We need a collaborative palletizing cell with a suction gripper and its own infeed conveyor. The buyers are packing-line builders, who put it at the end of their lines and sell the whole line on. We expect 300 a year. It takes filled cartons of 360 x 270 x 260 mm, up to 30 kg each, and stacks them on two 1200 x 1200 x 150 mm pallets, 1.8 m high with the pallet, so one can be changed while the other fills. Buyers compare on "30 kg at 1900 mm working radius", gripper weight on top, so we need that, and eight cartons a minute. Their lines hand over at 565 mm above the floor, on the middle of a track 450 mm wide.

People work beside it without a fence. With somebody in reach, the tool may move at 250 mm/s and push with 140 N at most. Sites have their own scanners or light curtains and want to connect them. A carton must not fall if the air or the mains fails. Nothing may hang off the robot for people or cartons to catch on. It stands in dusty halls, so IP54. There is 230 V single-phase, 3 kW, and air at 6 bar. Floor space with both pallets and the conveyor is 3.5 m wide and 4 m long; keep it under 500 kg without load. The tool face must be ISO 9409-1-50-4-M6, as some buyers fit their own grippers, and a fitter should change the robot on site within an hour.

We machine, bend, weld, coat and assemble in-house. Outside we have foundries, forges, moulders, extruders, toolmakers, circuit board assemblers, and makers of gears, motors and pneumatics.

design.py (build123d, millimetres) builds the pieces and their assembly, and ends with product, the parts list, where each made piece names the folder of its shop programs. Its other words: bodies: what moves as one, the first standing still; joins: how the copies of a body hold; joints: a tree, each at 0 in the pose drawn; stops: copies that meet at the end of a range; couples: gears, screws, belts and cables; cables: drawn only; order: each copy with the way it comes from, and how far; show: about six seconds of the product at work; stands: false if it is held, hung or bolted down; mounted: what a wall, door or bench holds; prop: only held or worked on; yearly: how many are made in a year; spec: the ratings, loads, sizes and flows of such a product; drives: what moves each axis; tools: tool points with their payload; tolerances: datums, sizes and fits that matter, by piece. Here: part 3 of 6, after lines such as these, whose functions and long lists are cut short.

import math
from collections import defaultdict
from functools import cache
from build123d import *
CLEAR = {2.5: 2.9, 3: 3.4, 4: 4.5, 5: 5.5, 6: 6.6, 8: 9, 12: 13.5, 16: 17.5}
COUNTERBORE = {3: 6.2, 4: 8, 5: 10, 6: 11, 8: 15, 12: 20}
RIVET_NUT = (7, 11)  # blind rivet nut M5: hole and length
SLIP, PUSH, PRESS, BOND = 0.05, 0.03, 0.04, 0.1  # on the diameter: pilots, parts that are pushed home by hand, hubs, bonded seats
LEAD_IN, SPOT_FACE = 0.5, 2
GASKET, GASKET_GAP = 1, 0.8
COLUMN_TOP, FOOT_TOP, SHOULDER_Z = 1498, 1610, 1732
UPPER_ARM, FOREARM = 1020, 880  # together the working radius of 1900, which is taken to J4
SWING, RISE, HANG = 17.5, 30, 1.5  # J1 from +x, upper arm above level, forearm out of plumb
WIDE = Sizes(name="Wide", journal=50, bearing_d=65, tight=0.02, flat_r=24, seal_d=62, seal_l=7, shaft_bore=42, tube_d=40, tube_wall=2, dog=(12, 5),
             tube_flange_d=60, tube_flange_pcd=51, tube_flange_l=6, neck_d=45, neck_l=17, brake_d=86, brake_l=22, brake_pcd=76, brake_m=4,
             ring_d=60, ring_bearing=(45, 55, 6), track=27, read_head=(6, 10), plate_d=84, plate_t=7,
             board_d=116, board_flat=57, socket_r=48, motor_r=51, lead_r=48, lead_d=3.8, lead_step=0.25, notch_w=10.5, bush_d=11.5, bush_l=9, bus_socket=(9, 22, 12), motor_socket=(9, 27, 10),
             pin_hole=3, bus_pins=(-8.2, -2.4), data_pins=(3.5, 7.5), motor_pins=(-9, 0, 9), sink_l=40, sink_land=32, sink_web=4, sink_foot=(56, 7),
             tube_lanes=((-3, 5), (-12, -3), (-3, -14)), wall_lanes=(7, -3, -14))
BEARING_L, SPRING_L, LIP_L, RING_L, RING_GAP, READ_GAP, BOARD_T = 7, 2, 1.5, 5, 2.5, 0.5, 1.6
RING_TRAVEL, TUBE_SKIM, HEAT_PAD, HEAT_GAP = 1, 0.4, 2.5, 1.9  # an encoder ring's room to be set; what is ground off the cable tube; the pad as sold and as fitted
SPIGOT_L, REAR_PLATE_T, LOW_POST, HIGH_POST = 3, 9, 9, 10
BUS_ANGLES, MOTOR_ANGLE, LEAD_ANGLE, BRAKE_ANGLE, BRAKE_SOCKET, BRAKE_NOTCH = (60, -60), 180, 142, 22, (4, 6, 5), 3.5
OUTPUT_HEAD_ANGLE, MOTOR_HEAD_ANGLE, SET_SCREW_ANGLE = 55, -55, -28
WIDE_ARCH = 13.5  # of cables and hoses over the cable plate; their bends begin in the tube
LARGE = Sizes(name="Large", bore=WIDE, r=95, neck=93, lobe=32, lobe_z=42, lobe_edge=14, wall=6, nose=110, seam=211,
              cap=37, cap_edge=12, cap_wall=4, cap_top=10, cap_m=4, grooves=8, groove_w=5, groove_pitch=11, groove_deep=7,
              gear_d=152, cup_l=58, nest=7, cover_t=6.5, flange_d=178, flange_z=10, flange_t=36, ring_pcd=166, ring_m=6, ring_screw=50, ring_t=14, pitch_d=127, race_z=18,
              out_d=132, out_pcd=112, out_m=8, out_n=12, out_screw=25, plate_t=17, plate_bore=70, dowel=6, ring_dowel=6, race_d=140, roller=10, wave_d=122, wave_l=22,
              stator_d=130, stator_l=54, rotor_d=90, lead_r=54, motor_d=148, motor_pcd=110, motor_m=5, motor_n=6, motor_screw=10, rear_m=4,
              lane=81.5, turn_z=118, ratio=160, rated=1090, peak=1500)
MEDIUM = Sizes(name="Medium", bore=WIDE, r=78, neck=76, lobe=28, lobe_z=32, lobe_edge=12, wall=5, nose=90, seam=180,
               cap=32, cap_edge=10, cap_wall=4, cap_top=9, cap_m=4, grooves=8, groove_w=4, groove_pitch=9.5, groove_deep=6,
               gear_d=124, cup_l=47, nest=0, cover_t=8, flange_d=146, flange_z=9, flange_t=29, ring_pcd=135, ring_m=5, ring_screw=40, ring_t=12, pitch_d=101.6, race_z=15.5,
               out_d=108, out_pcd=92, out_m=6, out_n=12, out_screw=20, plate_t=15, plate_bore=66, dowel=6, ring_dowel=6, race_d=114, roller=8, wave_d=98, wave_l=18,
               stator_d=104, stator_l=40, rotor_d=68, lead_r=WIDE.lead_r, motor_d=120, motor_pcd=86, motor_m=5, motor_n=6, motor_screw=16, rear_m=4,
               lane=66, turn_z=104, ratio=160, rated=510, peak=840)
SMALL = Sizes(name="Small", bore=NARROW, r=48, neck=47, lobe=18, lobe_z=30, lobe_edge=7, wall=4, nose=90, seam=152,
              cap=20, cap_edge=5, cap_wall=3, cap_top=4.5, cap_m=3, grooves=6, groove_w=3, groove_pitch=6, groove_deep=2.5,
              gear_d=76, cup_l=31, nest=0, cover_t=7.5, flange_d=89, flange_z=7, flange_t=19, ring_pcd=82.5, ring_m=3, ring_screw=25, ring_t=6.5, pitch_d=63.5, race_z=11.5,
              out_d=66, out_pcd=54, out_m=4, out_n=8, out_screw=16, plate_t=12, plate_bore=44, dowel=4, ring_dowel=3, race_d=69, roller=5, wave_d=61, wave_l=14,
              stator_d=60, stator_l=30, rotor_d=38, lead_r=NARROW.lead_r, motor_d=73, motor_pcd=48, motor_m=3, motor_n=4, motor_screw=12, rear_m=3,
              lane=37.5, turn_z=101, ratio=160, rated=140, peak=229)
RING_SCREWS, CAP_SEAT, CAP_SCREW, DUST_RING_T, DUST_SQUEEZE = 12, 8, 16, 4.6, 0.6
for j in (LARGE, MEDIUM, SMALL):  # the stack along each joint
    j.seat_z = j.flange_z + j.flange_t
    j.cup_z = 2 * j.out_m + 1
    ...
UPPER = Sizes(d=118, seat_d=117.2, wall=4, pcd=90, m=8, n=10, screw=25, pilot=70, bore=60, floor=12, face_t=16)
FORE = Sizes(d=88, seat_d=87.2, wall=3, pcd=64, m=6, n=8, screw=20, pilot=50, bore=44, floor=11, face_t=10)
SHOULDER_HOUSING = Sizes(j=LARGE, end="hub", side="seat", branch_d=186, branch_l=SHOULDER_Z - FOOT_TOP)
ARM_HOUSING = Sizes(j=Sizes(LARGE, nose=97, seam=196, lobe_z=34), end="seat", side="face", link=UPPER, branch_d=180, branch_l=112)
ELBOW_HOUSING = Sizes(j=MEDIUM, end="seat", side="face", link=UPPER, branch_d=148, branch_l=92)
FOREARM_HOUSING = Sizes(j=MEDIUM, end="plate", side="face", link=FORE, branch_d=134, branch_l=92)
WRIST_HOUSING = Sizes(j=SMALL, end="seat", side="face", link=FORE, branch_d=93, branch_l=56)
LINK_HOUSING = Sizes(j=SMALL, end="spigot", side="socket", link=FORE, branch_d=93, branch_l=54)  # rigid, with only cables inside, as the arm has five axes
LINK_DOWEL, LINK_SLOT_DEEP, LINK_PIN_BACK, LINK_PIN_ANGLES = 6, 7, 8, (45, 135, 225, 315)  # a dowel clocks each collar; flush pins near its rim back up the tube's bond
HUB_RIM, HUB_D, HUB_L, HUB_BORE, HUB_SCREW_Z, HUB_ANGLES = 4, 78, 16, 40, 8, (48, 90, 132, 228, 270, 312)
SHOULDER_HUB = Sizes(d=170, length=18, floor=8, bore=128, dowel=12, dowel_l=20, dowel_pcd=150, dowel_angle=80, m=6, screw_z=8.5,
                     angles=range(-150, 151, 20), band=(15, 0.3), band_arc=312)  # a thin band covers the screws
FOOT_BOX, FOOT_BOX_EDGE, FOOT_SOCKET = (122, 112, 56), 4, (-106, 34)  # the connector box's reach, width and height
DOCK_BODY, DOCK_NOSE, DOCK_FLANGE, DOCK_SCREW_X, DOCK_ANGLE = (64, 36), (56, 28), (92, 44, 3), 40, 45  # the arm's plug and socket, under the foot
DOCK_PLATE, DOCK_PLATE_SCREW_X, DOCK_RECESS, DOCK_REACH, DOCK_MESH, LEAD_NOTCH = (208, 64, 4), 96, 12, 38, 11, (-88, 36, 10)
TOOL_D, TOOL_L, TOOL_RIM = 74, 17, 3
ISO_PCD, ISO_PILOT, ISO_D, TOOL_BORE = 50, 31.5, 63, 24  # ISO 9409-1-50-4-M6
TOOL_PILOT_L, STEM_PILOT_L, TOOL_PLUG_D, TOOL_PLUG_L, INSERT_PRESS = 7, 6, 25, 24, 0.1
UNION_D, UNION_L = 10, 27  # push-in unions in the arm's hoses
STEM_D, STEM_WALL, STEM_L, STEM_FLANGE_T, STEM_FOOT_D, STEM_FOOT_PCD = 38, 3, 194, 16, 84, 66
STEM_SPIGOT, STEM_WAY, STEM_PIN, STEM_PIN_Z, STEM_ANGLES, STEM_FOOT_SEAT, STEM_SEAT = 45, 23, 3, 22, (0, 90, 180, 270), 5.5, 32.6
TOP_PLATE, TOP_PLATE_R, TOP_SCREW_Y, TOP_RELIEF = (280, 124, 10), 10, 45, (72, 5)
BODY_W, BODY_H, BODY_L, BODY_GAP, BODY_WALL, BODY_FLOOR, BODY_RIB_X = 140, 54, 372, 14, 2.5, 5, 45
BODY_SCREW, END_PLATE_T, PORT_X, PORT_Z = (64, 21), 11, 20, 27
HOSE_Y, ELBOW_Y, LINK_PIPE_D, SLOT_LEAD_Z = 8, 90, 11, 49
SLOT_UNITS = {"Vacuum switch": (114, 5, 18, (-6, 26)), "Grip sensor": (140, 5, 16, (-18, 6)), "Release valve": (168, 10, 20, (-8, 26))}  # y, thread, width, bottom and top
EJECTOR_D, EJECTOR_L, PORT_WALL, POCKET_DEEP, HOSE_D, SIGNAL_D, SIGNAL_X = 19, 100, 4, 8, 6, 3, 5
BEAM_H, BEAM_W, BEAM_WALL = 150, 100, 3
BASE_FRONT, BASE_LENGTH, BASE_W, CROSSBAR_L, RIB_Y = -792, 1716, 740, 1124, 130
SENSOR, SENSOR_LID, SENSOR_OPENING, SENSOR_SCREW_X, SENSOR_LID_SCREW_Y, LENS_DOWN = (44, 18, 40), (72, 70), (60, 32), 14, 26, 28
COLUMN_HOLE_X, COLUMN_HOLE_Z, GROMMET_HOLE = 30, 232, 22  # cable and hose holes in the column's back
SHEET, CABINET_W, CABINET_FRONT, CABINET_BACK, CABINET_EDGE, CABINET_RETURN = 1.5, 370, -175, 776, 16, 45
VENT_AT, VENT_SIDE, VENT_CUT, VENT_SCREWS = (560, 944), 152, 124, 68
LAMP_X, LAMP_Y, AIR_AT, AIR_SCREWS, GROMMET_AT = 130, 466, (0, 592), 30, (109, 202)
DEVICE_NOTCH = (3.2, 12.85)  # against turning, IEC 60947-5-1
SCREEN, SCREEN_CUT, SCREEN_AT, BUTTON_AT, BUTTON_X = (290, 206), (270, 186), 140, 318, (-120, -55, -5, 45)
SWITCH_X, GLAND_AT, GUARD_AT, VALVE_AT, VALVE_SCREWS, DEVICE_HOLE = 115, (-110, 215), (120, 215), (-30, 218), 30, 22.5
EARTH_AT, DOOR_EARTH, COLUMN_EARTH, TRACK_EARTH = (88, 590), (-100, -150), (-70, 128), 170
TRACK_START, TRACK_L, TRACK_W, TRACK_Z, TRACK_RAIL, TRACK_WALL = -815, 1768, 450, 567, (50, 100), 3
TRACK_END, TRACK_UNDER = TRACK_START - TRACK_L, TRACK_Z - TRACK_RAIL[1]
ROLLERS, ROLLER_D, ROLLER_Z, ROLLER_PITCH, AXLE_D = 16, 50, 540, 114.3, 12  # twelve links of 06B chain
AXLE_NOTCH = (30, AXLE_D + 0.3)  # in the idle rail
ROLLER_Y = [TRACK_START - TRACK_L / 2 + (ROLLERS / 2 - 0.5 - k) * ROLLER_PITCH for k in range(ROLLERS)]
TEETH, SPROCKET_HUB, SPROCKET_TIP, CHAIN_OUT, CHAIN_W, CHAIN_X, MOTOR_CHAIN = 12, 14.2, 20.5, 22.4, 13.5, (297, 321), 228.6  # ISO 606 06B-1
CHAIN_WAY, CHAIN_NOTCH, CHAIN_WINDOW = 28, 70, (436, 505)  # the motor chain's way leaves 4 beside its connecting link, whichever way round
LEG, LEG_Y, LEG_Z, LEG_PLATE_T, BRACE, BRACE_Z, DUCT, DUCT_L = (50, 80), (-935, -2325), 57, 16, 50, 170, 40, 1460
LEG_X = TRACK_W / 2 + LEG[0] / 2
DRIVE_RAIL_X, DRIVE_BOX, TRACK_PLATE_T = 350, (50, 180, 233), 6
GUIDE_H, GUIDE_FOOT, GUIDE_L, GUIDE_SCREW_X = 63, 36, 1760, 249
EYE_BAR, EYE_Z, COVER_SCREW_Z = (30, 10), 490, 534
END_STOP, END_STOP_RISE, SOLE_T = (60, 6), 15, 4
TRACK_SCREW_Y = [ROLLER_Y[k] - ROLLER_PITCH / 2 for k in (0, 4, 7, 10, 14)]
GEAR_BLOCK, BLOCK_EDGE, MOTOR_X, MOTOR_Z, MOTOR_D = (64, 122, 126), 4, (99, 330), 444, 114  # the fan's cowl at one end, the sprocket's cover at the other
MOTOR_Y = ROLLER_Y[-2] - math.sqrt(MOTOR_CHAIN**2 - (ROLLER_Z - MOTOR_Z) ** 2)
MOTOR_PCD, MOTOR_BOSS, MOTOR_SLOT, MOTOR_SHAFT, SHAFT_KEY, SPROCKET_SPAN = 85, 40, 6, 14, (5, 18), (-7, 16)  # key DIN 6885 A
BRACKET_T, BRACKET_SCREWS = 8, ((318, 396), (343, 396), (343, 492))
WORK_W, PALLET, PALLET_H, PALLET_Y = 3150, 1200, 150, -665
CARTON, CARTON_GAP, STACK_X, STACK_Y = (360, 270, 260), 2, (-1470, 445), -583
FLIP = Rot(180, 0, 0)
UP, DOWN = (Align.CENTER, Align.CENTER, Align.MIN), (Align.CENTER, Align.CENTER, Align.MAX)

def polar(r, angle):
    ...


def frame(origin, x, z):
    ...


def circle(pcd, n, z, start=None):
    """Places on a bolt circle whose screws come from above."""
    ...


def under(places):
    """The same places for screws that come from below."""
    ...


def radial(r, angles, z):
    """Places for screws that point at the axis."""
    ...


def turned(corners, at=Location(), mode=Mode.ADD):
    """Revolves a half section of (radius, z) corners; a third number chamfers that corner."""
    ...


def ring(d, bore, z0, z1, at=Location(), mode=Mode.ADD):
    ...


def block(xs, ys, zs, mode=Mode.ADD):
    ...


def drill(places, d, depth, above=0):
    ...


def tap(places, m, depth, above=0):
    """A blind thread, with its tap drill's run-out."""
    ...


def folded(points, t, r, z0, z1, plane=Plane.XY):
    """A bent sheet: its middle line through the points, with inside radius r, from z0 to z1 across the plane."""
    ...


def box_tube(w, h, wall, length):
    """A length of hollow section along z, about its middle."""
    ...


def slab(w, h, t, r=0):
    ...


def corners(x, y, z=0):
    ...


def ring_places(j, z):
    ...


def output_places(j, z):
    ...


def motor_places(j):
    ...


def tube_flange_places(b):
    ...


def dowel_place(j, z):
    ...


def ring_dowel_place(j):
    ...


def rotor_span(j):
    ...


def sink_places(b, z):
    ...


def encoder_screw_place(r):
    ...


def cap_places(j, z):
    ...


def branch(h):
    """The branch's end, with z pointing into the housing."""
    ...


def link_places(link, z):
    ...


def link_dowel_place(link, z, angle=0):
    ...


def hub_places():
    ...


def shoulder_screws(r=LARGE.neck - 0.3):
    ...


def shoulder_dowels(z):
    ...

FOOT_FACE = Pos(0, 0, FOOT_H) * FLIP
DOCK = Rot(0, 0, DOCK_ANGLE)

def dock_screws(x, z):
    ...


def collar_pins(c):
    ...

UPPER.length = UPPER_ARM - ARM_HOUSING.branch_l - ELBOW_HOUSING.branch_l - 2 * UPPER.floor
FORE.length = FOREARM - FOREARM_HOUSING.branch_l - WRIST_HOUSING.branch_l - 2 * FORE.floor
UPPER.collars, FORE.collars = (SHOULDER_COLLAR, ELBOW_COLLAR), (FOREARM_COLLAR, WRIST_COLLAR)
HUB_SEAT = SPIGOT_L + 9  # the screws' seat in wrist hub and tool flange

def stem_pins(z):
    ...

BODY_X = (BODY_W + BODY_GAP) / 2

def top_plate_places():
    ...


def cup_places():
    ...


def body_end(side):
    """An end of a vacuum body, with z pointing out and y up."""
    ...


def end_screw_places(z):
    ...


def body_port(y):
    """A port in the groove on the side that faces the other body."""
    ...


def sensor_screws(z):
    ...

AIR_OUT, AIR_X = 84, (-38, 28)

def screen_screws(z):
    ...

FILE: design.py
@cache
def make_vent(fan):
    """A louvred filter; one of the two carries the fan."""
    cut = VENT_CUT - 1
    with BuildPart() as vent:
        slab(VENT_SIDE, VENT_SIDE, 8, 4)
        block((-cut / 2, cut / 2), (-cut / 2, cut / 2), (-45 if fan else -12, 0))
        fillet(vent.edges().filter_by(Axis.Z).group_by(Axis.Z)[0], 4)
        with Locations((0, 0, 8)):
            with GridLocations(0, 10, 1, 13):
                Box(VENT_CUT, 5.5, 9, align=DOWN, mode=Mode.SUBTRACT)
                Box(VENT_SIDE - 10, 5.5, 5, align=DOWN, mode=Mode.SUBTRACT)
        ring(cut - 7, 40 * fan, -45, -0.5, mode=Mode.SUBTRACT)
        drill(corners(VENT_SCREWS, VENT_SCREWS, 8), CLEAR[3], 8)
        drill(corners(VENT_SCREWS, VENT_SCREWS, 8), COUNTERBORE[3], 4)
    return vent.part


@cache
def make_screen():
    with BuildPart() as screen:
        slab(*SCREEN, 5, 4)
        block((-SCREEN_CUT[0] / 2 + 1.5, SCREEN_CUT[0] / 2 - 1.5), (-SCREEN_CUT[1] / 2 + 1.5, SCREEN_CUT[1] / 2 - 1.5), (-38, 0))
        block((-SCREEN_CUT[0] / 2 + 8, SCREEN_CUT[0] / 2 - 8), (-SCREEN_CUT[1] / 2 + 8, SCREEN_CUT[1] / 2 - 8), (4.5, 5), Mode.SUBTRACT)
        drill(screen_screws(5), CLEAR[3], 5)
    return screen.part


@cache
def make_device(kind):
    """What goes into a 22.5 hole of the cabinet."""
    heads = {"stop": [(15, 0), (15, 12), (9, 12), (9, 18), (20, 18), (20, 28, 5), (0, 30)], "button": [(15, 0), (15, 9, 1), (11, 9), (11, 12, 1), (0, 12)],
             "switch": [(24, 0), (24, 5), (15, 5), (15, 12), (0, 12)], "lamp": [(23, 0), (23, 20), (0, 20)], "gland": [(15, 0), (15, 6), (12, 6), (12, 22, 3), (5.5, 22)],
             "socket": [(15, 0), (15, 4), (12, 4), (12, 24, 2), (0, 24)]}
    bore = heads[kind][-1][0]
    with BuildPart() as device:
        turned([(bore, -12 if bore else -40), *([(11, -12)] if bore else [(9.5, -40), (9.5, -12), (11, -12)]), (11, 0), *heads[kind]])
        if kind == "switch":
            block((-4, 4), (-20, 20), (12, 26))
        if kind in ("stop", "button", "switch"):
            block((0.1 - DEVICE_NOTCH[0] / 2, DEVICE_NOTCH[0] / 2 - 0.1), (0.3 - DEVICE_NOTCH[1], 0), (0.2 - SHEET, 0))
    return device.part


@cache
def make_lamp_dome():
    with BuildPart() as dome:
        ring(44, 0, 20, 50)
        fillet(dome.edges().group_by(Axis.Z)[-1], 21)
    return dome.part


@cache
def make_grommet(wall, hole=GROMMET_HOLE, blind=False):
    """The membrane that closes round the cables is left out."""
    r = hole / 2
    with BuildPart() as grommet:
        turned([(r - 3, 2), (r + 3, 2, 1), (r + 3, 0), (r, 0), (r, -wall), (r + 0.8, -wall), (r - 0.5, -wall - 3), (r - 3, -wall - 3)])
        if blind:
            ring(hole - 5, 0, 0, 2)
    return grommet.part


AIR_PORTS = {kind: Pos(x, y, z) * Rot(*turn) for kind, x, y, z, turn in (
    ("filter", AIR_X[0], -28, 40, (90, 0, 0)), ("oiler", AIR_X[1], -28, 40, (90, 0, 0)), ("knob", AIR_X[0], 32, 40, (-90, 0, 0)), ("dome", AIR_X[1], 24, 40, (-90, 0, 0)),
    ("gauge", AIR_X[0], 0, 66, (0, 0, 0)), ("inlet", AIR_X[0] - 26, 0, 40, (0, -90, 0)), ("outlet", AIR_X[1] + 26, 0, 40, (0, 90, 0)))}
AIR_THREADS, BOWL_L = {"filter": 34, "oiler": 34, "knob": 30}, 94


@cache
def make_air_unit():
    """Filter-regulator and lubricator on their bracket; z points away from the cabinet."""
    with BuildPart() as unit:
        block((AIR_X[0] - 26, AIR_X[0] + 26), (-28, 32), (14, 66))
        block((AIR_X[1] - 26, AIR_X[1] + 26), (-28, 24), (14, 66))
        fillet(unit.edges().filter_by(Axis.Y), 10)
        block((AIR_X[0], AIR_X[1]), (-18, 18), (3, 56))
        block((-AIR_SCREWS - 8, AIR_SCREWS + 8), (-18, 50), (0, 3))
        drill([Pos(side * AIR_SCREWS, 42, 3) for side in (-1, 1)], CLEAR[5], 3)
        drill([AIR_PORTS["inlet"]], 8, AIR_X[1] - AIR_X[0] + 52)
        for kind, at in AIR_PORTS.items():
            drill([at], AIR_THREADS.get(kind, 12), 6)
    return unit.part

@cache
def make_air_part(kind):
    """The air unit's bowls, knobs, gauge and fittings."""
    r, reach = AIR_THREADS.get(kind, 12) / 2, AIR_OUT - AIR_X[1] - 26
    bowl = [(15, -5), (r, -5), (r, 0), (19, 0), (19, BOWL_L, 8)]
    shapes = {"filter": [*bowl, (6, BOWL_L), (6, BOWL_L - 6), (15, BOWL_L - 6, 5)], "oiler": [*bowl, (0, BOWL_L), (0, BOWL_L - 6), (15, BOWL_L - 6, 5)],
              "knob": [(20, 0), (20, 9), (18, 9), (18, 58, 2), (0, 58)], "dome": [(7, 0), (7, 18), (9, 18), (9, 30, 2), (0, 30)], "drain": [(12, 0), (12, 10), (7, 10), (7, 20, 2), (0, 20)],
              "gauge": [(13, 0), (13, 6, 1), (0, 6)], "inlet": [(14, 0), (14, 14), (9, 14), (9, 26, 1), (4, 26)], "outlet": [(13, 0), (13, reach + 11), (0, reach + 11), (0, reach + 3), (4, reach + 3)]}
    bore = shapes[kind][-1][0]
    with BuildPart() as part:
        turned(shapes[kind] if kind in ("filter", "oiler") else [(bore, -5), (r, -5), (r, 0), *shapes[kind]])
        if kind == "outlet":
            ring(14, 0, 8, 48, Pos(0, 0, reach) * Rot(0, 90, 0))
            drill([Pos(48, 0, reach) * Rot(0, 90, 0)], 7, 48)
    return part.part


@cache
def make_valve_block():
    """Two valves on a manifold, where a hand reaches them through the door."""
    with BuildPart() as valves:
        block((-22, 22), (-VALVE_SCREWS - 10, VALVE_SCREWS + 10), (0, 24))
        for side in (-1, 1):
            block((22, 98), (side * 4, side * 24), (2, 24))
        drill(under([Pos(0, side * VALVE_SCREWS, 0) for side in (-1, 1)]), 5, 12)
    return valves.part


@cache
def make_pallet_sensor():
    """It looks out through a hole in the side beam's wall, 26 behind which its lens is safe from the pallet."""
    with BuildPart() as sensor:
        Box(*SENSOR, align=DOWN)
        ring(12, 0, 0, 2, Pos(SENSOR[0] / 2, 0, -LENS_DOWN) * Rot(0, 90, 0))
        drill(sensor_screws(0), 4, 8)
    return sensor.part


# ================================================================ conveyor
TRACK_MID = TRACK_START - TRACK_L / 2
LEG_L = TRACK_UNDER - LEG_Z - LEG_PLATE_T
ALONG_X = Rot(0, 90, 0)
EYE_Y = ROLLER_Y[0] - ROLLER_PITCH / 2


@cache
def make_leg_plate():
    with BuildPart() as plate:
        slab(*LEG, LEG_PLATE_T, 2 * TRACK_WALL)
        drill([Pos(0, 0, LEG_PLATE_T)], 16, LEG_PLATE_T)
    return plate.part


@cache
def make_levelling_foot():
    with BuildPart() as foot:
        turned([(0, SOLE_T), (45, SOLE_T), (45, 36, 3), (8, 36), (8, 100, 1), (0, 100)])
    return foot.part


@cache
def make_idle_rail():
    """Along -y, with a notch for each roller's axle."""
    w, h = TRACK_RAIL
    with BuildPart() as rail:
        box_tube(w, h, TRACK_WALL, TRACK_L)
        with BuildSketch(Plane.XZ.offset(-h / 2)):
            with Locations(*[(w / 2, TRACK_MID - y) for y in ROLLER_Y]):
                SlotCenterToCenter(*AXLE_NOTCH)
        extrude(amount=TRACK_Z - ROLLER_Z + AXLE_D / 2, mode=Mode.SUBTRACT)
        drill([Pos(LEG_X - GUIDE_SCREW_X, h / 2, TRACK_MID - y) * Rot(-90, 0, 0) for y in TRACK_SCREW_Y], RIVET_NUT[0], TRACK_WALL)
    return rail.part


def axle_screws(x):
    return [Pos(x, y - TRACK_MID, ROLLER_Z) * ALONG_X for y in ROLLER_Y]


def cover_screws(x):
    return [Pos(x, y - TRACK_MID, COVER_SCREW_Z) * ALONG_X for y in TRACK_SCREW_Y]


@cache
def make_sensor_bar():
    """Holds the carton sensor under the middle of the track, and the conveyor's earth screw."""
    wide, t = EYE_BAR
    with BuildPart() as bar:
        slab(TRACK_W, wide, t, 1)
        drill([Pos(0, 0, t)], 10, t)
        drill([Pos(TRACK_EARTH, 0, t)], 4, t)
    return bar.part


@cache
def make_drive_rail():
    """An open channel that hides sprockets and chains."""
    t, top = TRACK_WALL, TRACK_Z - TRACK_WALL
    inner, outer = TRACK_W / 2 + t / 2, DRIVE_RAIL_X - t / 2
    with BuildPart() as rail:
        folded([(inner, top), (inner, TRACK_UNDER + t / 2), (outer, TRACK_UNDER + t / 2), (outer, top - t)], t, t, -TRACK_L / 2, TRACK_L / 2, Plane.XZ)
        with BuildSketch(Plane.YZ.offset(TRACK_W / 2)):
            with Locations(*[(y - TRACK_MID, ROLLER_Z + 20) for y in ROLLER_Y]):
                SlotCenterToCenter(40, 2 * SPROCKET_HUB + 4, rotation=90)
        with BuildSketch(Plane.XY.offset(TRACK_UNDER)):
            with Locations((CHAIN_X[1], -TRACK_L / 2)):
                RectangleRounded(CHAIN_WAY, 2 * CHAIN_NOTCH, 6)
        extrude(amount=t, mode=Mode.SUBTRACT)
        drill(axle_screws(DRIVE_RAIL_X), CLEAR[8], t)
        drill(cover_screws(DRIVE_RAIL_X), RIVET_NUT[0], t)
    return rail.part


@cache
def make_chain_cover():
    """Its notches clear the axles' screws, so it lifts off and leaves the rollers fixed."""
    t = TRACK_WALL
    with BuildPart() as cover:
        folded([(TRACK_W / 2, TRACK_Z - t / 2), (DRIVE_RAIL_X + t / 2 + 0.1, TRACK_Z - t / 2), (DRIVE_RAIL_X + t / 2 + 0.1, ROLLER_Z - 16)], t, t, -TRACK_L / 2, TRACK_L / 2, Plane.XZ)
        with BuildSketch(Plane.YZ.offset(DRIVE_RAIL_X + 0.1)):
            with Locations(*[(y - TRACK_MID, ROLLER_Z - 10) for y in ROLLER_Y]):
                SlotCenterToCenter(20, 16, rotation=90)
        extrude(amount=t, mode=Mode.SUBTRACT)
        drill(cover_screws(DRIVE_RAIL_X + t + 0.1), CLEAR[5], t)
        drill([Pos(GUIDE_SCREW_X, y - TRACK_MID, TRACK_Z) for y in TRACK_SCREW_Y], RIVET_NUT[0], t)
    return cover.part


@cache
def make_guide():
    t, x = TRACK_WALL, TRACK_W / 2
    with BuildPart() as guide:
        folded([(x + t / 2, GUIDE_H), (x + t / 2, t / 2), (x + GUIDE_FOOT, t / 2)], t, t, -GUIDE_L / 2, GUIDE_L / 2, Plane.XZ)
        drill([Pos(GUIDE_SCREW_X, y - TRACK_MID, t) for y in TRACK_SCREW_Y], CLEAR[5], t)
    return guide.part


BOX_X, BOX_Y, BOX_Z = DRIVE_RAIL_X - DRIVE_BOX[0] / 2, TRACK_END + DRIVE_BOX[2] / 2, TRACK_UNDER - DRIVE_BOX[1] / 2


@cache
def make_drive_box():
    with BuildPart() as box:
        box_tube(*DRIVE_BOX[:2], TRACK_WALL, DRIVE_BOX[2])
        with BuildSketch(Plane.XZ.offset(-DRIVE_BOX[1] / 2)):
            with Locations((CHAIN_X[1] - BOX_X, DRIVE_BOX[2] / 2)):
                RectangleRounded(CHAIN_WAY, 2 * CHAIN_NOTCH, 6)
        extrude(amount=TRACK_WALL, mode=Mode.SUBTRACT)
    return box.part


@cache
def make_motor_plate():
    """Closes drive rail and drive box, and carries the gearmotor's bracket; drawn in x and z."""
    left, right, bottom = DRIVE_RAIL_X - DRIVE_BOX[0] - 5, DRIVE_RAIL_X + 5, TRACK_UNDER - DRIVE_BOX[1]
    with BuildPart() as plate:
        with BuildSketch():
            outline = Polygon((TRACK_W / 2, TRACK_UNDER), (left, TRACK_UNDER), (left, bottom), (right, bottom), (right, TRACK_Z), (TRACK_W / 2, TRACK_Z), align=None)
            fillet(outline.vertices(), 4)
            with Locations((CHAIN_X[1], sum(CHAIN_WINDOW) / 2)):
                RectangleRounded(CHAIN_WAY, CHAIN_WINDOW[1] - CHAIN_WINDOW[0], 3, mode=Mode.SUBTRACT)
        extrude(amount=TRACK_PLATE_T)
        drill([Pos(x, z, TRACK_PLATE_T) for x, z in BRACKET_SCREWS], 6, TRACK_PLATE_T)
    return plate.part


def sprockets(xs):
    with BuildSketch() as teeth:
        Circle(SPROCKET_TIP)
        with PolarLocations(SPROCKET_TIP - 1.2, TEETH):
            Circle(3.9, mode=Mode.SUBTRACT)
    for x in xs:
        extrude(Pos(0, 0, x) * teeth.sketch, 2.5, both=True)


@cache
def make_roller():
    """Along z, which lies across the track."""
    half, r, bore, end = TRACK_W / 2 - 3, ROLLER_D / 2, AXLE_D / 2 + 0.05, CHAIN_X[1] + 14
    with BuildPart() as roller:
        turned([(bore, -half), (r, -half, 1), (r, half, 1), (SPROCKET_HUB, half), (SPROCKET_HUB, end), (bore, end), (bore, end - 12), (bore + 2, end - 12), (bore + 2, half - 12),
                (r - 1.5, half - 12), (r - 1.5, 12 - half), (bore, 12 - half)])
        sprockets(CHAIN_X)
    return roller.part


@cache
def make_axle():
    half, r, end, far = TRACK_W / 2 - 3, AXLE_D / 2, CHAIN_X[1] + 14, DRIVE_RAIL_X - TRACK_WALL
    with BuildPart() as axle:
        turned([(0, -half - 17), (r, -half - 17, 1), (r, -half - 1.6), (r + 3, -half - 1.6), (r + 3, -half - 0.1), (r, -half - 0.1), (r, end + 0.1), (r + 3, end + 0.1), (r + 3, end + 1.6),
                (r, end + 1.6), (r, far, 0.5), (0, far)])
        drill([Pos(0, 0, far)], 8, 18)
    return axle.part


@cache
def make_chain(span):
    """A closed loop along x: two rows of plates that straddle the teeth, as wide as the pins."""
    with BuildPart() as chain:
        with BuildSketch():
            SlotCenterToCenter(span, 2 * CHAIN_OUT)
            SlotCenterToCenter(span, 2 * SPROCKET_HUB, mode=Mode.SUBTRACT)
        extrude(amount=CHAIN_W / 2, both=True)
        with BuildSketch():
            SlotCenterToCenter(span, 2 * SPROCKET_TIP + 0.2)
        extrude(amount=2.85, both=True, mode=Mode.SUBTRACT)
    return chain.part


MOTOR_FACE = TRACK_END - TRACK_PLATE_T
BRACKET_X = MOTOR_X[1] - GEAR_BLOCK[0] / 2
MOTOR = frame((BRACKET_X, MOTOR_Y, MOTOR_Z), (0, 1, 0), (1, 0, 0))  # the gearmotor's flange; x points at the conveyor, z along the shaft
HOOD_BACK, HOOD_HALF, HOOD_W = MOTOR_FACE - MOTOR_Y, GEAR_BLOCK[2] / 2 - SHEET, GEAR_BLOCK[0] - SHEET
HOOD_FRONT, SPROCKET_Z = HOOD_BACK - GEAR_BLOCK[1], CHAIN_X[1] - BRACKET_X
KEY_SEAT = Pos(MOTOR_SHAFT / 2 - 3, 0, SPROCKET_Z + sum(SPROCKET_SPAN) / 2) * Rot(0, 90, 0)
SPROCKET_SCREW = radial(MOTOR_SHAFT / 2 + 6, [90], SPROCKET_Z + SPROCKET_SPAN[1] - 5)


def hood_screws(y):
    return [Pos(0, 0, BRACKET_T / 2) * at for at in radial(y, (90, 270), 0)]


@cache
def make_gearmotor():
    """An in-line gearmotor with a face flange, and a square cowl over fan and terminals."""
    cowl, r = MOTOR_X[0] - BRACKET_X, MOTOR_SHAFT / 2 + 1.55
    with BuildPart() as motor:
        with Locations((0, 0, cowl)):
            Box(*GEAR_BLOCK[1:], GEAR_BLOCK[0])
        fillet(motor.edges().filter_by(Axis.Z), BLOCK_EDGE)
        turned([(0, cowl), (MOTOR_D / 2, cowl), (MOTOR_D / 2, 0, 1), (MOTOR_BOSS / 2, 0), (MOTOR_BOSS / 2, 4, LEAD_IN), (r, 4), (r, -20), (r + 3, -20), (r + 3, -40), (0, -40)])
        drill(circle(MOTOR_PCD, 4, 0), 6, 15)
    return motor.part


@cache
def make_shaft_key():
    with BuildPart() as key:
        with BuildSketch():
            SlotOverall(*SHAFT_KEY[::-1])
        extrude(amount=SHAFT_KEY[0])
    return key.part


@cache
def make_motor_shaft():
    r, shoulder, end = MOTOR_SHAFT / 2, *(SPROCKET_Z + z for z in SPROCKET_SPAN)
    with BuildPart() as shaft:
        turned([(0, -39.9), (r + 4.4, -39.9), (r + 4.4, -20.1), (r + 1.5, -20.1), (r + 1.5, shoulder), (r - PUSH / 2, shoulder), (r - PUSH / 2, end, LEAD_IN), (0, end)])
        add(KEY_SEAT * make_shaft_key(), mode=Mode.SUBTRACT)
    return shaft.part


@cache
def make_motor_sprocket():
    span = [SPROCKET_Z + z for z in SPROCKET_SPAN]
    with BuildPart() as sprocket:
        ring(2 * SPROCKET_HUB, 0, *span)
        sprockets([SPROCKET_Z])
        ring(MOTOR_SHAFT, 0, *span, mode=Mode.SUBTRACT)
        block((0, MOTOR_SHAFT / 2 + 2.3), (-(SHAFT_KEY[0] + PUSH) / 2, (SHAFT_KEY[0] + PUSH) / 2), span, Mode.SUBTRACT)
        drill(SPROCKET_SCREW, 5, 7, 2)
    return sprocket.part


@cache
def make_motor_bracket():
    """The gearmotor slides in its slots to tension the chain."""
    with BuildPart() as bracket:
        block((HOOD_FRONT + SHEET + 0.5, HOOD_BACK - TRACK_PLATE_T), (-HOOD_HALF, HOOD_HALF), (0, BRACKET_T))
        fillet(bracket.edges().filter_by(Axis.Z).group_by(Axis.X)[0], BLOCK_EDGE)
        with BuildSketch():
            SlotCenterToCenter(MOTOR_SLOT, MOTOR_BOSS + 0.5)
            with PolarLocations(MOTOR_PCD / 2, 4, 45, rotate=False):
                SlotCenterToCenter(MOTOR_SLOT, CLEAR[6])
        extrude(amount=BRACKET_T, mode=Mode.SUBTRACT)
        tap(hood_screws(HOOD_HALF), 4, 9)
    return bracket.part


@cache
def make_bracket_foot():
    """Welded to the bracket, and notched for the chain; drawn in x and z."""
    with BuildPart() as foot:
        block((BRACKET_X, BRACKET_X + HOOD_W - 1), (MOTOR_Z - HOOD_HALF + 0.5, MOTOR_Z + HOOD_HALF - 0.5), (0, TRACK_PLATE_T))
        with BuildSketch():
            with Locations((CHAIN_X[1], CHAIN_WINDOW[1])):
                RectangleRounded(CHAIN_WAY, 2 * (CHAIN_WINDOW[1] - CHAIN_WINDOW[0]), 3)
        extrude(amount=TRACK_PLATE_T, mode=Mode.SUBTRACT)
        drill([Pos(x, z, TRACK_PLATE_T) for x, z in BRACKET_SCREWS], CLEAR[6], TRACK_PLATE_T)
    return foot.part


@cache
def make_sprocket_cover():
    """With its welded cap it lifts off, and leaves sprocket, chain and the gearmotor's screws in the open."""
    x, y = HOOD_FRONT + SHEET / 2, HOOD_HALF + SHEET / 2
    with BuildPart() as cover:
        folded([(HOOD_BACK - 0.5, y), (x, y), (x, -y), (HOOD_BACK - 0.5, -y)], SHEET, BLOCK_EDGE - SHEET, 0, HOOD_W)
        drill(hood_screws(HOOD_HALF + SHEET), CLEAR[4], SHEET)
    return cover.part


@cache
def make_sprocket_cap():
    with BuildPart() as cap:
        block((HOOD_FRONT, HOOD_BACK - 0.5), (-HOOD_HALF - SHEET, HOOD_HALF + SHEET), (0, SHEET))
        fillet(cap.edges().filter_by(Axis.Z).group_by(Axis.X)[0], BLOCK_EDGE)
    return cap.part


@cache
def make_carton_sensor():
    """Looks up between the first two rollers; its lead leaves through the stud."""
    with BuildPart() as sensor:
        block((-14, 14), (-10, 10), (0, 14))
        ring(10, 0, -EYE_BAR[1], 0)
    return sensor.part


# ================================================================ the load
@cache
def make_pallet():
    with BuildPart() as pallet:
        slab(PALLET, PALLET, PALLET_H, 5)
        with GridLocations(0, 500, 1, 2):
            Box(PALLET, 315, 110, align=UP, mode=Mode.SUBTRACT)
        with Locations((0, 0, 37)):
            with GridLocations(620, 0, 2, 1):
                Box(258, PALLET, 73, align=UP, mode=Mode.SUBTRACT)
    return pallet.part


@cache
def make_carton():
    length, width, height = CARTON
    with BuildPart() as carton:
        Box(length - CARTON_GAP, width - CARTON_GAP, height, align=UP)
        chamfer(carton.edges(), 3)
        block((-length / 2, length / 2), (-1, 1), (height - 2, height), Mode.SUBTRACT)
    return carton.part


# ================================================================ where each copy stands, and the order in which it gets there
PLACES, BODIES = defaultdict(list), defaultdict(list, frame=[])
JOINS, JOINTS, COUPLES, DRIVES, STOPS, CABLES = [], [], [], [], [], []
X, Y, Z = Vector(1, 0, 0), Vector(0, 1, 0), Vector(0, 0, 1)


def put(name, at, body="frame"):
    PLACES[name].append(at)
    BODIES[body].append(f"{name}-{len(PLACES[name])}")
    return BODIES[body][-1]


def way(at, local=Z):
    return (at * Pos(*local)).position - at.position


def step(copies, direction=None, travel=0, **more):
    return {"put": [copies] if isinstance(copies, str) else copies, **({"from": list(direction), "travel": travel} if direction else {}), **more}


def path(copies, *moves):
    return step(copies, path=[list(move) for move in moves])


def group(name, steps, *move, **more):
    """Steps that build a group aside, and put it in."""
    return [{"group": name, "steps": steps}, step("@" + name, *move, **more)]


def screws(name, places, body="frame", travel=80):
    """One step for all screws that come the same way."""
    ways = defaultdict(list)
    for at in places:
        ways[tuple(round(v, 5) + 0 for v in way(at))].append(put(name, at, body))
    return [step(copies, Vector(direction), travel) for direction, copies in ways.items()]


def join(how, first, *others):
    JOINS.extend([first, other, how] for other in others)


def clinched(sheet, m, places, t, body="frame"):
    """The steps that press nuts into a sheet, behind the places of their screws."""
    nuts = [put(f"Clinch nut M{m}", at * Pos(0, 0, -t), body) for at in places]
    join("press", sheet, *nuts)
    return [step(sheet), step(nuts, -way(places[0]), 10)]


def riveted(sheet, places):
    """The step that sets rivet nuts from the side of their screws."""
    nuts = [put("Rivet nut", at) for at in places]
    join("crimp", sheet, *nuts)
    return step(nuts, way(places[0]), 15)


def earthed(at, body="frame", travel=80):
    """A toothed washer on the bare metal."""
    return [step(put("Toothed washer", at, body), way(at), travel), step(put("Earth lug", at * Pos(0, 0, 0.6), body), way(at), travel)]


def earth_screw(at, travel=80):
    return earthed(at, travel=travel) + screws("Screw M4x8", [at * Pos(0, 0, 1.6)], travel=travel)


def cable(d, finish, *points):
    """A cable through corners of (body, point), bent to a good three diameters."""
    spots = [Vector(p.position if isinstance(p, Location) else p) for _, p in points]
    legs = [b - a for a, b in zip(spots, spots[1:])]
    through = [(points[0][0], spots[0], legs[0].normalized())]
    for (body, _), spot, a, b in zip(points[1:], spots[1:], (leg.normalized() for leg in legs), (leg.normalized() for leg in legs[1:])):
        turn, r = math.acos(min(a.dot(b), 1)), 3.03 * d
        back = r * math.tan(turn / 2)
        if turn < 0.01:
            through.append((body, spot, a))
        elif turn < 0.3:
            through += [(body, spot - a * d, a), (body, spot + b * d, b)]
        else:
            middle = spot + (b - a).normalized() * (r / math.cos(turn / 2) - r)
            through += [(body, spot - a * back, a), (body, middle, (a + b).normalized()), (body, spot + b * back, b)]
    through.append((points[-1][0], spots[-1], legs[-1].normalized()))
    kept = [p for before, p in zip([None] + through, through) if not before or (p[1] - before[1]).dot(p[2]) > 1]
    CABLES.append({"d": d, "finish": finish, "through": [[body, [round(v, 2) for v in spot], [round(v, 4) for v in heading]] for body, spot, heading in kept]})


def harness(cores, *points, start=()):
    """Single cores of (d, finish, across, up) side by side along one way; the last core leaves the others' first corners for its own start."""
    spots = [Vector(p.position if isinstance(p, Location) else p) for _, p in points]
    legs = [(b - a).normalized() for a, b in zip(spots, spots[1:])]
    side = Plane(spots[0], z_dir=legs[0])
    for d, finish, across, up in cores:
        aside, own = side.x_dir * across + side.y_dir * up, []
        for (body, _), spot, a, b in zip(points, spots, legs[:1] + legs, legs + legs[-1:]):
            aside -= a * (aside.dot(a + b) / a.dot(a + b))
            own.append((body, spot + aside))
            aside -= b * aside.dot(b)
        cable(d, finish, *([*start, *own[3:]] if start and finish == cores[-1][1] else own))


def on(body, at, *points):
    return [(body, at * Pos(*p)) for p in points]


# ---------------------------------------------------------------- the arm's frames
OUT, ASIDE = Vector(*polar(1, SWING)), Vector(*polar(1, SWING + 90))
UPPER_WAY = OUT * polar(1, RISE)[0] + Z * polar(1, RISE)[1]
FORE_WAY = OUT * polar(1, HANG)[1] - Z * polar(1, HANG)[0]
J2_AT = Z * SHOULDER_Z + ASIDE * LARGE.nose
J3_AT = J2_AT + UPPER_WAY * UPPER_ARM + ASIDE * (ARM_HOUSING.j.nose - MEDIUM.nose)
J4_AT = J3_AT + FORE_WAY * FOREARM - ASIDE * (MEDIUM.nose + SMALL.nose)
LINK_AT = J4_AT - ASIDE * (HUB_RIM + LINK_HOUSING.branch_l) + OUT * SMALL.nose
J5_AT = LINK_AT + OUT * WRIST_HOUSING.branch_l - Z * SMALL.nose
SHOULDER, J2, J3 = frame(J2_AT, Z, -ASIDE), frame(J2_AT, -UPPER_WAY, ASIDE), frame(J3_AT, UPPER_WAY, ASIDE)
ELBOW, J4 = frame(J3_AT, -FORE_WAY, -ASIDE), frame(J4_AT, FORE_WAY, ASIDE)
HUB, LINK, J5 = frame(J4_AT, OUT, -ASIDE), frame(LINK_AT, -ASIDE, -OUT), frame(J5_AT, OUT, Z)
J1, FOOT = SHOULDER * branch(SHOULDER_HOUSING), Pos(0, 0, COLUMN_TOP)
TOOL = frame(J5_AT, X, -Z)
HEAD_AT = TOOL * Pos(0, 0, TOOL_L)
STEM_AT = HEAD_AT * Pos(0, 0, STEM_FLANGE_T)
STEM_FOOT_AT = STEM_AT * Pos(0, 0, STEM_L)
TOP_AT = Pos(*(STEM_FOOT_AT * Pos(0, 0, STEM_FLANGE_T + TOP_PLATE[2])).position)
GRIP = TOP_AT * Pos(0, 0, -BODY_H)


def on_board(j, angle, r, top=True):
    return Rot(0, 0, angle) * (Pos(r, 0, j.board_z + BOARD_T) if top else Pos(r, 0, j.board_z) * FLIP)


def cartridge(name, j, at, body, out_at, out_body, housing, brake_kind=None):
    """Builds a joint's cartridge and screws it into its housing; out_at is the frame of the piece that it drives. Every screw of the arm gets medium thread locker.
    Bearings and brake hub are pressed on the bare shaft, which stands on its other end; the finished rotor then slides into the motor housing by hand, and is turned until the coupling's dogs drop in."""
    b, n, w, rotor_body, axis = j.bore, j.name, j.bore.name, name + " rotor", way(at)
    out, reach, brake_kind = out_at * FLIP, j.top_z + 30, brake_kind or w

    def add(piece, z, owner=body, base=at):
        return put(piece, base * Pos(0, 0, z), owner)

    def fix(piece, places, owner=body, base=at):
        return screws(piece, [base * p for p in places], owner, reach)

    def bearing(z):
        return [add(f"{w} outer ring", z), add(f"{w} inner ring", z, rotor_body)]

    gear = [add(f"{n} gear case", 0), add(f"{n} gear output", 0, out_body, out), add(f"{n} wave generator", j.wave_z, rotor_body), add(f"{n} Oldham ring", j.oldham_z + 0.05, rotor_body)]
    spring_z = j.wall_z - BEARING_L - SPRING_L
    case, seal, spring = add(f"{n} motor housing", 0), add(f"{w} lip seal", j.seal_z), add(f"{w} wave spring", spring_z)
    front, rear, stator = bearing(j.wall_z - BEARING_L), bearing(j.brake_z - BEARING_L), add(f"{n} stator", j.stator_z)
    shaft, rotor, plate = add(f"{n} rotor shaft", 0, rotor_body), add(f"{n} rotor", rotor_span(j)[0], rotor_body), add(f"{n} rear plate", j.rear_z)
    brake = [add(f"{brake_kind} brake", j.brake_z), add(f"{brake_kind} brake disc", j.brake_z, rotor_body)]
    motor_ring, out_ring = add(f"{w} motor encoder", j.motor_ring_z, rotor_body), add(f"{w} output encoder", j.ring_z, out_body)
    ring_bearing = [add(f"{w} encoder outer ring", j.cable_plate_z), add(f"{w} encoder inner ring", j.cable_plate_z, out_body)]
    sink, pad = add(f"{w} heat bridge", j.brake_z), add(f"{w} heat pad", j.board_z - HEAT_GAP)
    board, tie = add(f"{w} drive board", j.board_z), add(f"{w} cable plate", j.cable_plate_z)
    top = [put(piece, at * on_board(j, angle, r), body) for piece, angle, r in (*((f"{w} bus socket", a, b.socket_r) for a in BUS_ANGLES), (f"{w} motor socket", MOTOR_ANGLE, b.motor_r),
                                                                                ("Brake socket", BRAKE_ANGLE, b.socket_r), (f"{w} read head", OUTPUT_HEAD_ANGLE, b.track))]
    motor_head = put(f"{w} read head", at * on_board(j, MOTOR_HEAD_ANGLE, b.track, False), body)
    flange, tube = add(f"{w} tube flange", 0, out_body, out), add(f"{n} cable tube", 1, out_body, out)
    dust = add(f"{n} dust ring", -DUST_SQUEEZE)
    case_dowel = put(f"Dowel {j.ring_dowel}", at * ring_dowel_place(j) * Pos(0, 0, -j.ring_dowel), body)
    lead = Pos(*polar(j.lead_r, LEAD_ANGLE))
    bush = add(f"{w} lead bush", j.brake_z - b.bush_l, base=at * lead)
    join("press", plate, bush)
    join("press", case, seal)
    join("press", shaft, front[1], rear[1], brake[1])
    join("press", out_ring, ring_bearing[1])
    join("press", housing, dust, case_dowel)
    join("glue", case, stator)
    join("glue", shaft, rotor)
    join("glue", tie, ring_bearing[0])
    join("glue", tube, flange)
    join("glue", sink, pad)
    join("solder", board, *top, motor_head)
    rotor_steps = [step(shaft), step(rotor, axis, reach), step(front, -axis, reach), *group(name + " rear plate", [step(plate), step(bush, axis, 30)], axis, reach), step(rear, axis, reach),
                   step(brake, axis, reach), *fix(f"Screw M{b.brake_m}x{30 if b is WIDE else 25}", circle(b.brake_pcd, 3, j.post_z)), step(motor_ring, axis, reach)]
    steps = [step(gear), *group(name + " motor housing", [step(case), step(seal, -axis, 30)], axis, reach), *fix(f"Sunk screw M{j.motor_m}x{j.motor_screw}", motor_places(j)),
             step(stator, axis, reach), step(spring, axis, reach), *group(name + " shaft", rotor_steps, axis, reach), *fix(f"Screw M{j.rear_m}x16", circle(j.rear_pcd, 4, j.brake_z)),
             step(sink, axis, reach), *fix(f"Screw M3x{b.sink_foot[1] + 5}", sink_places(b, j.brake_z + b.sink_foot[1])), step(pad, axis, reach),
             *fix("Low standoff", circle(b.brake_pcd, 3, j.post_z, 0)), *group(name + " board", [step(board), step(top, axis, 30), step(motor_head, -axis, 30)], axis, reach),
             *fix("High standoff", circle(b.brake_pcd, 3, j.board_z + BOARD_T, 0)),
             *screws("Short set screw", [at * Pos(0, 0, j.motor_ring_z) * p for p in encoder_screw_place((b.journal - 2 - PUSH) / 2 + 4)], rotor_body, 60),
             *group(name + " tube", [step(flange), step(tube, axis, 30)], -axis, reach), *fix("Sunk screw M3x12", tube_flange_places(b), out_body, out),
             *group(name + " output encoder", [step(out_ring), step(ring_bearing, axis, 30), step(tie, axis, 30)], axis, reach), *fix(f"Screw M3x{b.plate_t + 5}", circle(b.brake_pcd, 3, j.top_z, 0)),
             *screws("Set screw", [at * Pos(0, 0, j.ring_z) * p for p in encoder_screw_place((b.tube_d - TUBE_SKIM) / 2 + 6)], out_body, 60)]
    JOINTS.append({"name": rotor_body, "type": "hinge", "on": body, "moves": rotor_body, "at": list(at.position), "axis": list(axis)})
    COUPLES.append({"follows": rotor_body, "drive": name, "ratio": -j.ratio, "between": [gear[2], gear[0 if out_body in ("frame", "shoulder") else 1]], "unit": True})
    DRIVES.append({"joint": name, "by": [stator, rotor], "rated": j.rated, "peak": j.peak, "speed": SPEEDS[name], "brake": True})
    face = j.board_z + BOARD_T
    for k, finish in enumerate(("red rubber", "black rubber", "blue rubber")):
        phase, pin = (lead * Pos(*polar(0.6 * b.lead_d, 180 - 120 * k))).position, (-b.motor_r, b.motor_pins[2 - k])
        arch = face + b.motor_socket[2] + (3.2 + b.lead_step * k) * b.lead_d
        cable(b.lead_d, finish, *on(body, at, (phase.X, phase.Y, j.stator_z + j.stator_l), (phase.X, phase.Y, arch), (*pin, arch), (*pin, face + b.motor_socket[2])))
    for y, finish in ((-1, "red rubber"), (1, "black rubber")):
        notch, pin, arch = b.board_d / 2 - 1.5, (on_board(j, BRAKE_ANGLE, b.socket_r) * Pos(0, 1.25 * y)).position, face + BRAKE_SOCKET[2] + 6 + y
        cable(1.4, finish, *on(body, at, (b.brake_d / 2, y, j.post_z - 4), (notch, y, j.post_z - 4), (notch, y, arch), (pin.X, pin.Y, arch), (pin.X, pin.Y, face + BRAKE_SOCKET[2])))
    return [step(case_dowel, -axis, reach), *group(name + " cartridge", steps, -axis, reach), *fix(f"Screw M{j.ring_m}x{j.ring_screw}", ring_places(j, j.flange_z)), step(dust, -axis, 30)]


def output_dowel(j, at, body, piece):
    """The step that presses the dowel into the piece that a gear drives, before the two meet, so no force goes through the gear."""
    join("press", piece, dowel := put(f"Dowel {j.dowel}", at * dowel_place(j, SPIGOT_L - j.dowel), body))
    return step(dowel, -way(at), 30)


def output_screws(j, at, body, seat=None):
    return screws(f"Screw M{j.out_m}x{j.out_screw}", [at * p for p in output_places(j, seat or j.plate_t - SPOT_FACE)], body, 260)


def cap(j, at, body):
    seam = at * Pos(0, 0, j.seam + GASKET_GAP)
    return [step(put(f"{j.name} gasket", at * Pos(0, 0, j.seam), body), way(at), 30), step(put(f"{j.name} cap", seam, body), way(at), 50),
            *screws(f"Screw M{j.cap_m}x{CAP_SCREW}", [seam * p for p in cap_places(j, CAP_SEAT)], body)]


def pinned(d, places, body, outer):
    """The steps that press flush pins through the outer wall, into the wet epoxy in the inner wall's wider holes."""
    pins = [put(f"Dowel {d}", at * Pos(0, 0, -2 * d - 0.2), body) for at in places]
    join("press", outer, *pins)
    return [step(pin, way(at), 20) for pin, at in zip(pins, places)]

def link(name, size, body, ends):
    """Two housings with their dowelled collars, and the tube that is bonded and pinned into both: two-part epoxy on bare, etched seats.
    It cures in a jig that holds the two joints' faces parallel. A link is one spare part."""
    halves, housings, pins, seats = [], [], [], [at * branch(h) * FLIP for _, h, at, _ in ends]
    tube = put(name, seats[0] * Pos(0, 0, size.floor), body)
    for (piece, _, at, collar), seat, c in zip(ends, seats, size.collars):
        housings.append(put(piece, at, body))
        join("glue", tube, copy := put(collar, seat, body))
        join("press", housings[-1], dowel := put(f"Dowel {LINK_DOWEL}", seat * link_dowel_place(size, -LINK_DOWEL), body))
        halves.append([step(housings[-1]), step(dowel, way(seat), 30), step(copy, way(seat), 30), *screws(f"Screw M{size.m}x{size.screw}", [seat * p for p in link_places(size, size.floor)], body, 120)])
        pins += pinned(LINK_DOWEL, [seat * p for p in collar_pins(c)], body, copy)
    return [*halves[0], step(tube, way(seats[0]), 100), *group(name + " end", halves[1], way(seats[0]), 100), *pins], housings


def loop_z(j, d):
    """How high a cable arches over the cable plate."""
    return j.top_z + (WIDE_ARCH if j.bore is WIDE else 3.03 * d + 1)


def bore_run(j, at, body, out_body, lane, d):
    """From the output face through the cable tube to the top of the arch."""
    return on(out_body, at, (*j.bore.tube_lanes[lane], 0)) + on(body, at, (*j.bore.tube_lanes[lane], loop_z(j, d)))


def wall_run(h, at, body, lane, d):
    """From the top of the arch along the motor and out through the branch."""
    j, y = h.j, h.j.bore.wall_lanes[lane]
    return on(body, at, (-j.lane, y, loop_z(j, d)), (-j.lane, y, j.turn_z), (-h.branch_l - 25, y, j.turn_z))


def plug(j, at, body, k, d):
    """From a bus socket up to the top of the arch."""
    spot = polar(j.bore.socket_r, BUS_ANGLES[k])
    return on(body, at, (*spot, j.board_z + BOARD_T + j.bore.bus_socket[2]), (*spot, loop_z(j, d)))


def onward(j, at, body, lane, depth):
    """The corner in the empty housing that a joint drives."""
    return on(body, at, (*j.bore.tube_lanes[lane], -depth - (0, -7, 7)[lane]))


def union_place(corner, heading):
    """Just past a hose's corner, with z along the hose."""
    return Plane(corner[1].position + heading * (3.5 * HOSE_D + UNION_L / 2), z_dir=heading).location


# Each hose parts under a cap beside J2, J3 and J4, so a joint comes out with only its own length
UNIONS = {lane: {"upper arm": union_place(bore_run(LARGE, J2, "upper arm", "shoulder", lane, HOSE_D)[1], UPPER_WAY),
                 "forearm": union_place(*onward(MEDIUM, J3, "forearm", lane, MEDIUM.nose), FORE_WAY),
                 "wrist": union_place(*onward(SMALL, J4, "wrist", lane, HUB_RIM + LINK_HOUSING.branch_l), OUT)} for lane in (1, 2)}


def unions(body, housing_at):
    """They hang on their hoses, and go in through the housing's open cap."""
    return [step(put("Hose union", places[body], body), way(housing_at), 200) for places in sorted(UNIONS.values(), key=lambda p: p[body].position.dot(way(housing_at)))]


SPEEDS = {"J1": 110, "J2": 100, "J3": 130, "J4": 180, "J5": 180}  # with a carton, the controller holds J1 to 90 at 1 m and to 68 at the farthest place
BEND = RISE + 90 - HANG
# J1 turns 180 either way from the conveyor, J2 120 from upright and J3 165 from straight: that covers every layer of both pallets
JOINTS += [{"name": name, "type": "hinge", "on": fixed, "moves": moving, "at": list(at.position), "axis": list(axis), "range": span} for name, fixed, moving, at, axis, span in (
    ("J1", "frame", "shoulder", J1, Z, [-270 - SWING, 90 - SWING]), ("J2", "shoulder", "upper arm", J2, -ASIDE, [-30 - RISE, 210 - RISE]),
    ("J3", "upper arm", "forearm", J3, -ASIDE, [BEND - 165, BEND + 165]), ("J4", "forearm", "wrist", J4, -ASIDE, [-180, 180]), ("J5", "wrist", "tool", J5, Z, [-360, 360]))]

# ---------------------------------------------------------------- the arm, from the wrist to the foot
forearm_steps, (forearm_housing, pitch_housing) = link("Forearm tube", FORE, "forearm", [("Forearm housing", FOREARM_HOUSING, ELBOW, "Forearm collar"), ("Wrist housing", WRIST_HOUSING, J4, "Wrist collar")])
upper_steps, (arm_housing, elbow_housing) = link("Upper arm tube", UPPER, "upper arm", [("Arm housing", ARM_HOUSING, J2, "Shoulder collar"), ("Elbow housing", ELBOW_HOUSING, J3, "Elbow collar")])
forearm_steps.insert(1, output_dowel(MEDIUM, ELBOW, "forearm", forearm_housing))
tool_flange, tool_socket, wrist_hub = put("Tool flange", TOOL, "tool"), put("Tool socket", TOOL, "tool"), put("Wrist hub", HUB, "wrist")
join("press", tool_flange, tool_socket)
turn_housing, shoulder_housing = put("Wrist housing", J5, "wrist"), put("Shoulder housing", SHOULDER, "shoulder")
join("press", turn_housing, wrist_dowel := put(f"Dowel {LINK_DOWEL}", LINK * link_dowel_place(FORE, -LINK_DOWEL, 90), "wrist"))
wrist_steps = [step(turn_housing), step(wrist_dowel, -OUT, 30), *cartridge("J5", SMALL, J5, "wrist", TOOL, "tool", turn_housing),
               *group("tool flange", [step(tool_flange), output_dowel(SMALL, TOOL, "tool", tool_flange), step(tool_socket, Z, 30)], -Z, 30), *output_screws(SMALL, TOOL, "tool", HUB_SEAT),
               step(put("Link housing", LINK, "wrist"), -OUT, 30), *screws(f"Screw M{FORE.m}x{FORE.screw}", [LINK * p for p in link_places(FORE, SMALL.plate_t - SPOT_FACE)], "wrist", 200),
               *cap(SMALL, J5, "wrist")]
forearm_steps += [*cartridge("J4", SMALL, J4, "forearm", HUB, "wrist", pitch_housing),
                  *group("wrist hub", [step(wrist_hub), output_dowel(SMALL, HUB, "wrist", wrist_hub)], -ASIDE, 30), *output_screws(SMALL, HUB, "wrist", HUB_SEAT),
                  *group("wrist", wrist_steps, -ASIDE, 120), *screws("Sunk screw M5x16", [LINK * branch(LINK_HOUSING) * p for p in hub_places()], "wrist"),
                  *unions("wrist", LINK), *cap(SMALL, LINK, "wrist"), *cap(SMALL, J4, "forearm")]
foot, shoulder_hub, band = put("Foot", FOOT), put("Shoulder hub", SHOULDER, "shoulder"), put("Shoulder band", SHOULDER, "shoulder")
hub_dowels = [put("Dowel 12", SHOULDER * at, "shoulder") for at in shoulder_dowels(SHOULDER_HUB.length + SHOULDER_HUB.floor - SHOULDER_HUB.dowel_l)]
join("press", shoulder_hub, *hub_dowels)
join("glue", shoulder_housing, band)
DOCK_AT, DOCK_PLATE_Z = FOOT * DOCK, DOCK_RECESS - DOCK_PLATE[2]
plug_steps = [step(put("Dock plate", DOCK_AT * Pos(0, 0, DOCK_PLATE_Z))), step(put("Arm plug", DOCK_AT), Z, 40), *screws("Screw M4x8", [DOCK_AT * at for at in dock_screws(DOCK_SCREW_X, DOCK_RECESS + DOCK_FLANGE[2])])]
shoulder_steps = [step(shoulder_housing), *cartridge("J1", LARGE, J1, "shoulder", FOOT * FOOT_FACE, "frame", shoulder_housing, "Light"),
                  *group("foot", [step(foot), output_dowel(LARGE, FOOT * FOOT_FACE, "frame", foot)], -Z, 60), *output_screws(LARGE, FOOT * FOOT_FACE, "frame"),
                  step(put("Service socket", FOOT * Pos(*FOOT_SOCKET, FOOT_BOX[2])), Z, 20), *group("arm plug", plug_steps, -Z, 60),
                  *screws("Screw M5x12", [DOCK_AT * at for at in under(dock_screws(DOCK_PLATE_SCREW_X, DOCK_PLATE_Z))])]
arm_steps = [*upper_steps, *cartridge("J3", MEDIUM, J3, "upper arm", ELBOW, "forearm", elbow_housing, "Light"), *group("forearm", forearm_steps, -ASIDE, 300), *output_screws(MEDIUM, ELBOW, "forearm"),
             *cartridge("J2", LARGE, J2, "upper arm", SHOULDER, "shoulder", arm_housing),
             *group("shoulder hub", [step(shoulder_hub), output_dowel(LARGE, SHOULDER, "shoulder", shoulder_hub), step(hub_dowels, -ASIDE, 30)], -ASIDE, 60), *output_screws(LARGE, SHOULDER, "shoulder"),
             *group("shoulder", shoulder_steps, -ASIDE, 300), *screws("Sunk screw M6x20", [SHOULDER * at for at in shoulder_screws()], "shoulder"), step(band, in_place="wound"),
             *unions("upper arm", J2), *unions("forearm", ELBOW),
             *cap(LARGE, SHOULDER, "shoulder"), *cap(ARM_HOUSING.j, J2, "upper arm"), *cap(MEDIUM, J3, "upper arm"), *cap(MEDIUM, ELBOW, "forearm")]


# ---------------------------------------------------------------- gripper
def vacuum_body(side):
    """Both bodies turn their ports to the gap between them, and their exhausts toward the conveyor.
    The elbow gets both its hoses while the body is loose and its ends are open; the rear end plate comes last."""
    at = GRIP * Pos(side * BODY_X, 0, 0) * Rot(0, 0, 90 - 90 * side)
    fittings = [put("Air elbow", at * body_port(ELBOW_Y) * Rot(0, 0, -90), "tool"), *(put(name, at * body_port(y), "tool") for name, (y, *_) in SLOT_UNITS.items())]
    steps = [step(put("Vacuum body", at, "tool")), step(fittings, X * -side, 30)]
    for end in (-side, side):
        face, front = at * body_end(end), end * side < 0
        plate = face * Pos(0, 0, GASKET_GAP)
        parts = [step(put("Front end plate" if front else "Rear end plate", plate, "tool"))]
        if front:
            parts += [step(put("Ejector", plate * Pos(side * PORT_X, PORT_Z, 0), "tool"), Y, 30), step(put("Port plug", plate * Pos(-side * PORT_X, PORT_Z, END_PLATE_T - 4), "tool"), -Y, 30)]
        steps += [step(put("End gasket", face, "tool"), way(face), 20), *group(f"end {side} {end}", parts, way(face), EJECTOR_L + 20),
                  *screws("Sunk screw M4x20", [plate * p for p in end_screw_places(END_PLATE_T)], "tool")]
    return steps + [step([put("Cup", at * p, "tool") for p in cup_places()], -Z, 30)]


stem, stem_head, stem_foot = put("Stem", STEM_AT, "tool"), put("Stem head", HEAD_AT, "tool"), put("Stem foot", STEM_FOOT_AT, "tool")
top_plate, stem_grommet = put("Top plate", TOP_AT, "tool"), put("Stem grommet", TOP_AT, "tool")
TOOL_PLUG = HEAD_AT * Pos(0, 0, -STEM_PILOT_L)
join("glue", stem, stem_head, stem_foot)  # two-part epoxy on bare seats, cured in a jig that clocks the flanges; the load is 0.12 MPa on the bond, and the pins back it up
join("press", top_plate, stem_grommet)
join("press", stem_head, tool_plug := put("Tool plug", TOOL_PLUG, "tool"), tool_dowel := put("Dowel 6", HEAD_AT * Pos(-ISO_PCD / 2, 0, -6), "tool"))
stem_steps = [step(stem), step(stem_head, Z, 60), step(stem_foot, -Z, 60), *pinned(STEM_PIN, [STEM_AT * p for p in stem_pins(STEM_PIN_Z)], "tool", stem),
              *pinned(STEM_PIN, [STEM_FOOT_AT * p for p in stem_pins(-STEM_PIN_Z)], "tool", stem), step([tool_plug, tool_dowel], Z, 40)]
# Gripper and stem are piped and leak-tested on the bench, and go on and off the arm as one
gripper_steps = [*vacuum_body(-1), step(put("Link pipe", GRIP * Pos(0, 0, BODY_H / 2 + 1) * Rot(0, 90, 0), "tool"), X, 30), *group("right body", vacuum_body(1), X, 40),
                 *group("top plate", [step(top_plate), step(stem_grommet, Z, 20)], Z, 40), *screws("Sunk screw M6x20", [TOP_AT * p for p in top_plate_places()], "tool"), *group("stem", stem_steps, Z, 30),
                 *[path(put("Screw M6x20", STEM_FOOT_AT * p, "tool"), Z * 40, ((STEM_FOOT_AT * p).position - (STEM_FOOT_AT * Pos(0, 0, STEM_FOOT_SEAT)).position) * 8) for p in under(circle(STEM_FOOT_PCD, 4, STEM_FOOT_SEAT))]]
tool_steps = [*group("gripper", gripper_steps, -Z, 60),
              *[path(put("Screw M6x25", HEAD_AT * p, "tool"), Z * -40, ((HEAD_AT * p).position - (HEAD_AT * Pos(0, 0, STEM_FLANGE_T)).position) * 3) for p in circle(ISO_PCD, 4, STEM_FLANGE_T)]]

# ---------------------------------------------------------------- base and column; MIG fillet welds
ALONG_Y, ACROSS = Rot(90, 0, 0), frame((0, 0, 0), Y, X)
CROSSBAR_Y = BASE_FRONT + BEAM_W / 2
crossbar = put("Crossbar", Pos(0, CROSSBAR_Y, BEAM_H / 2) * ACROSS)
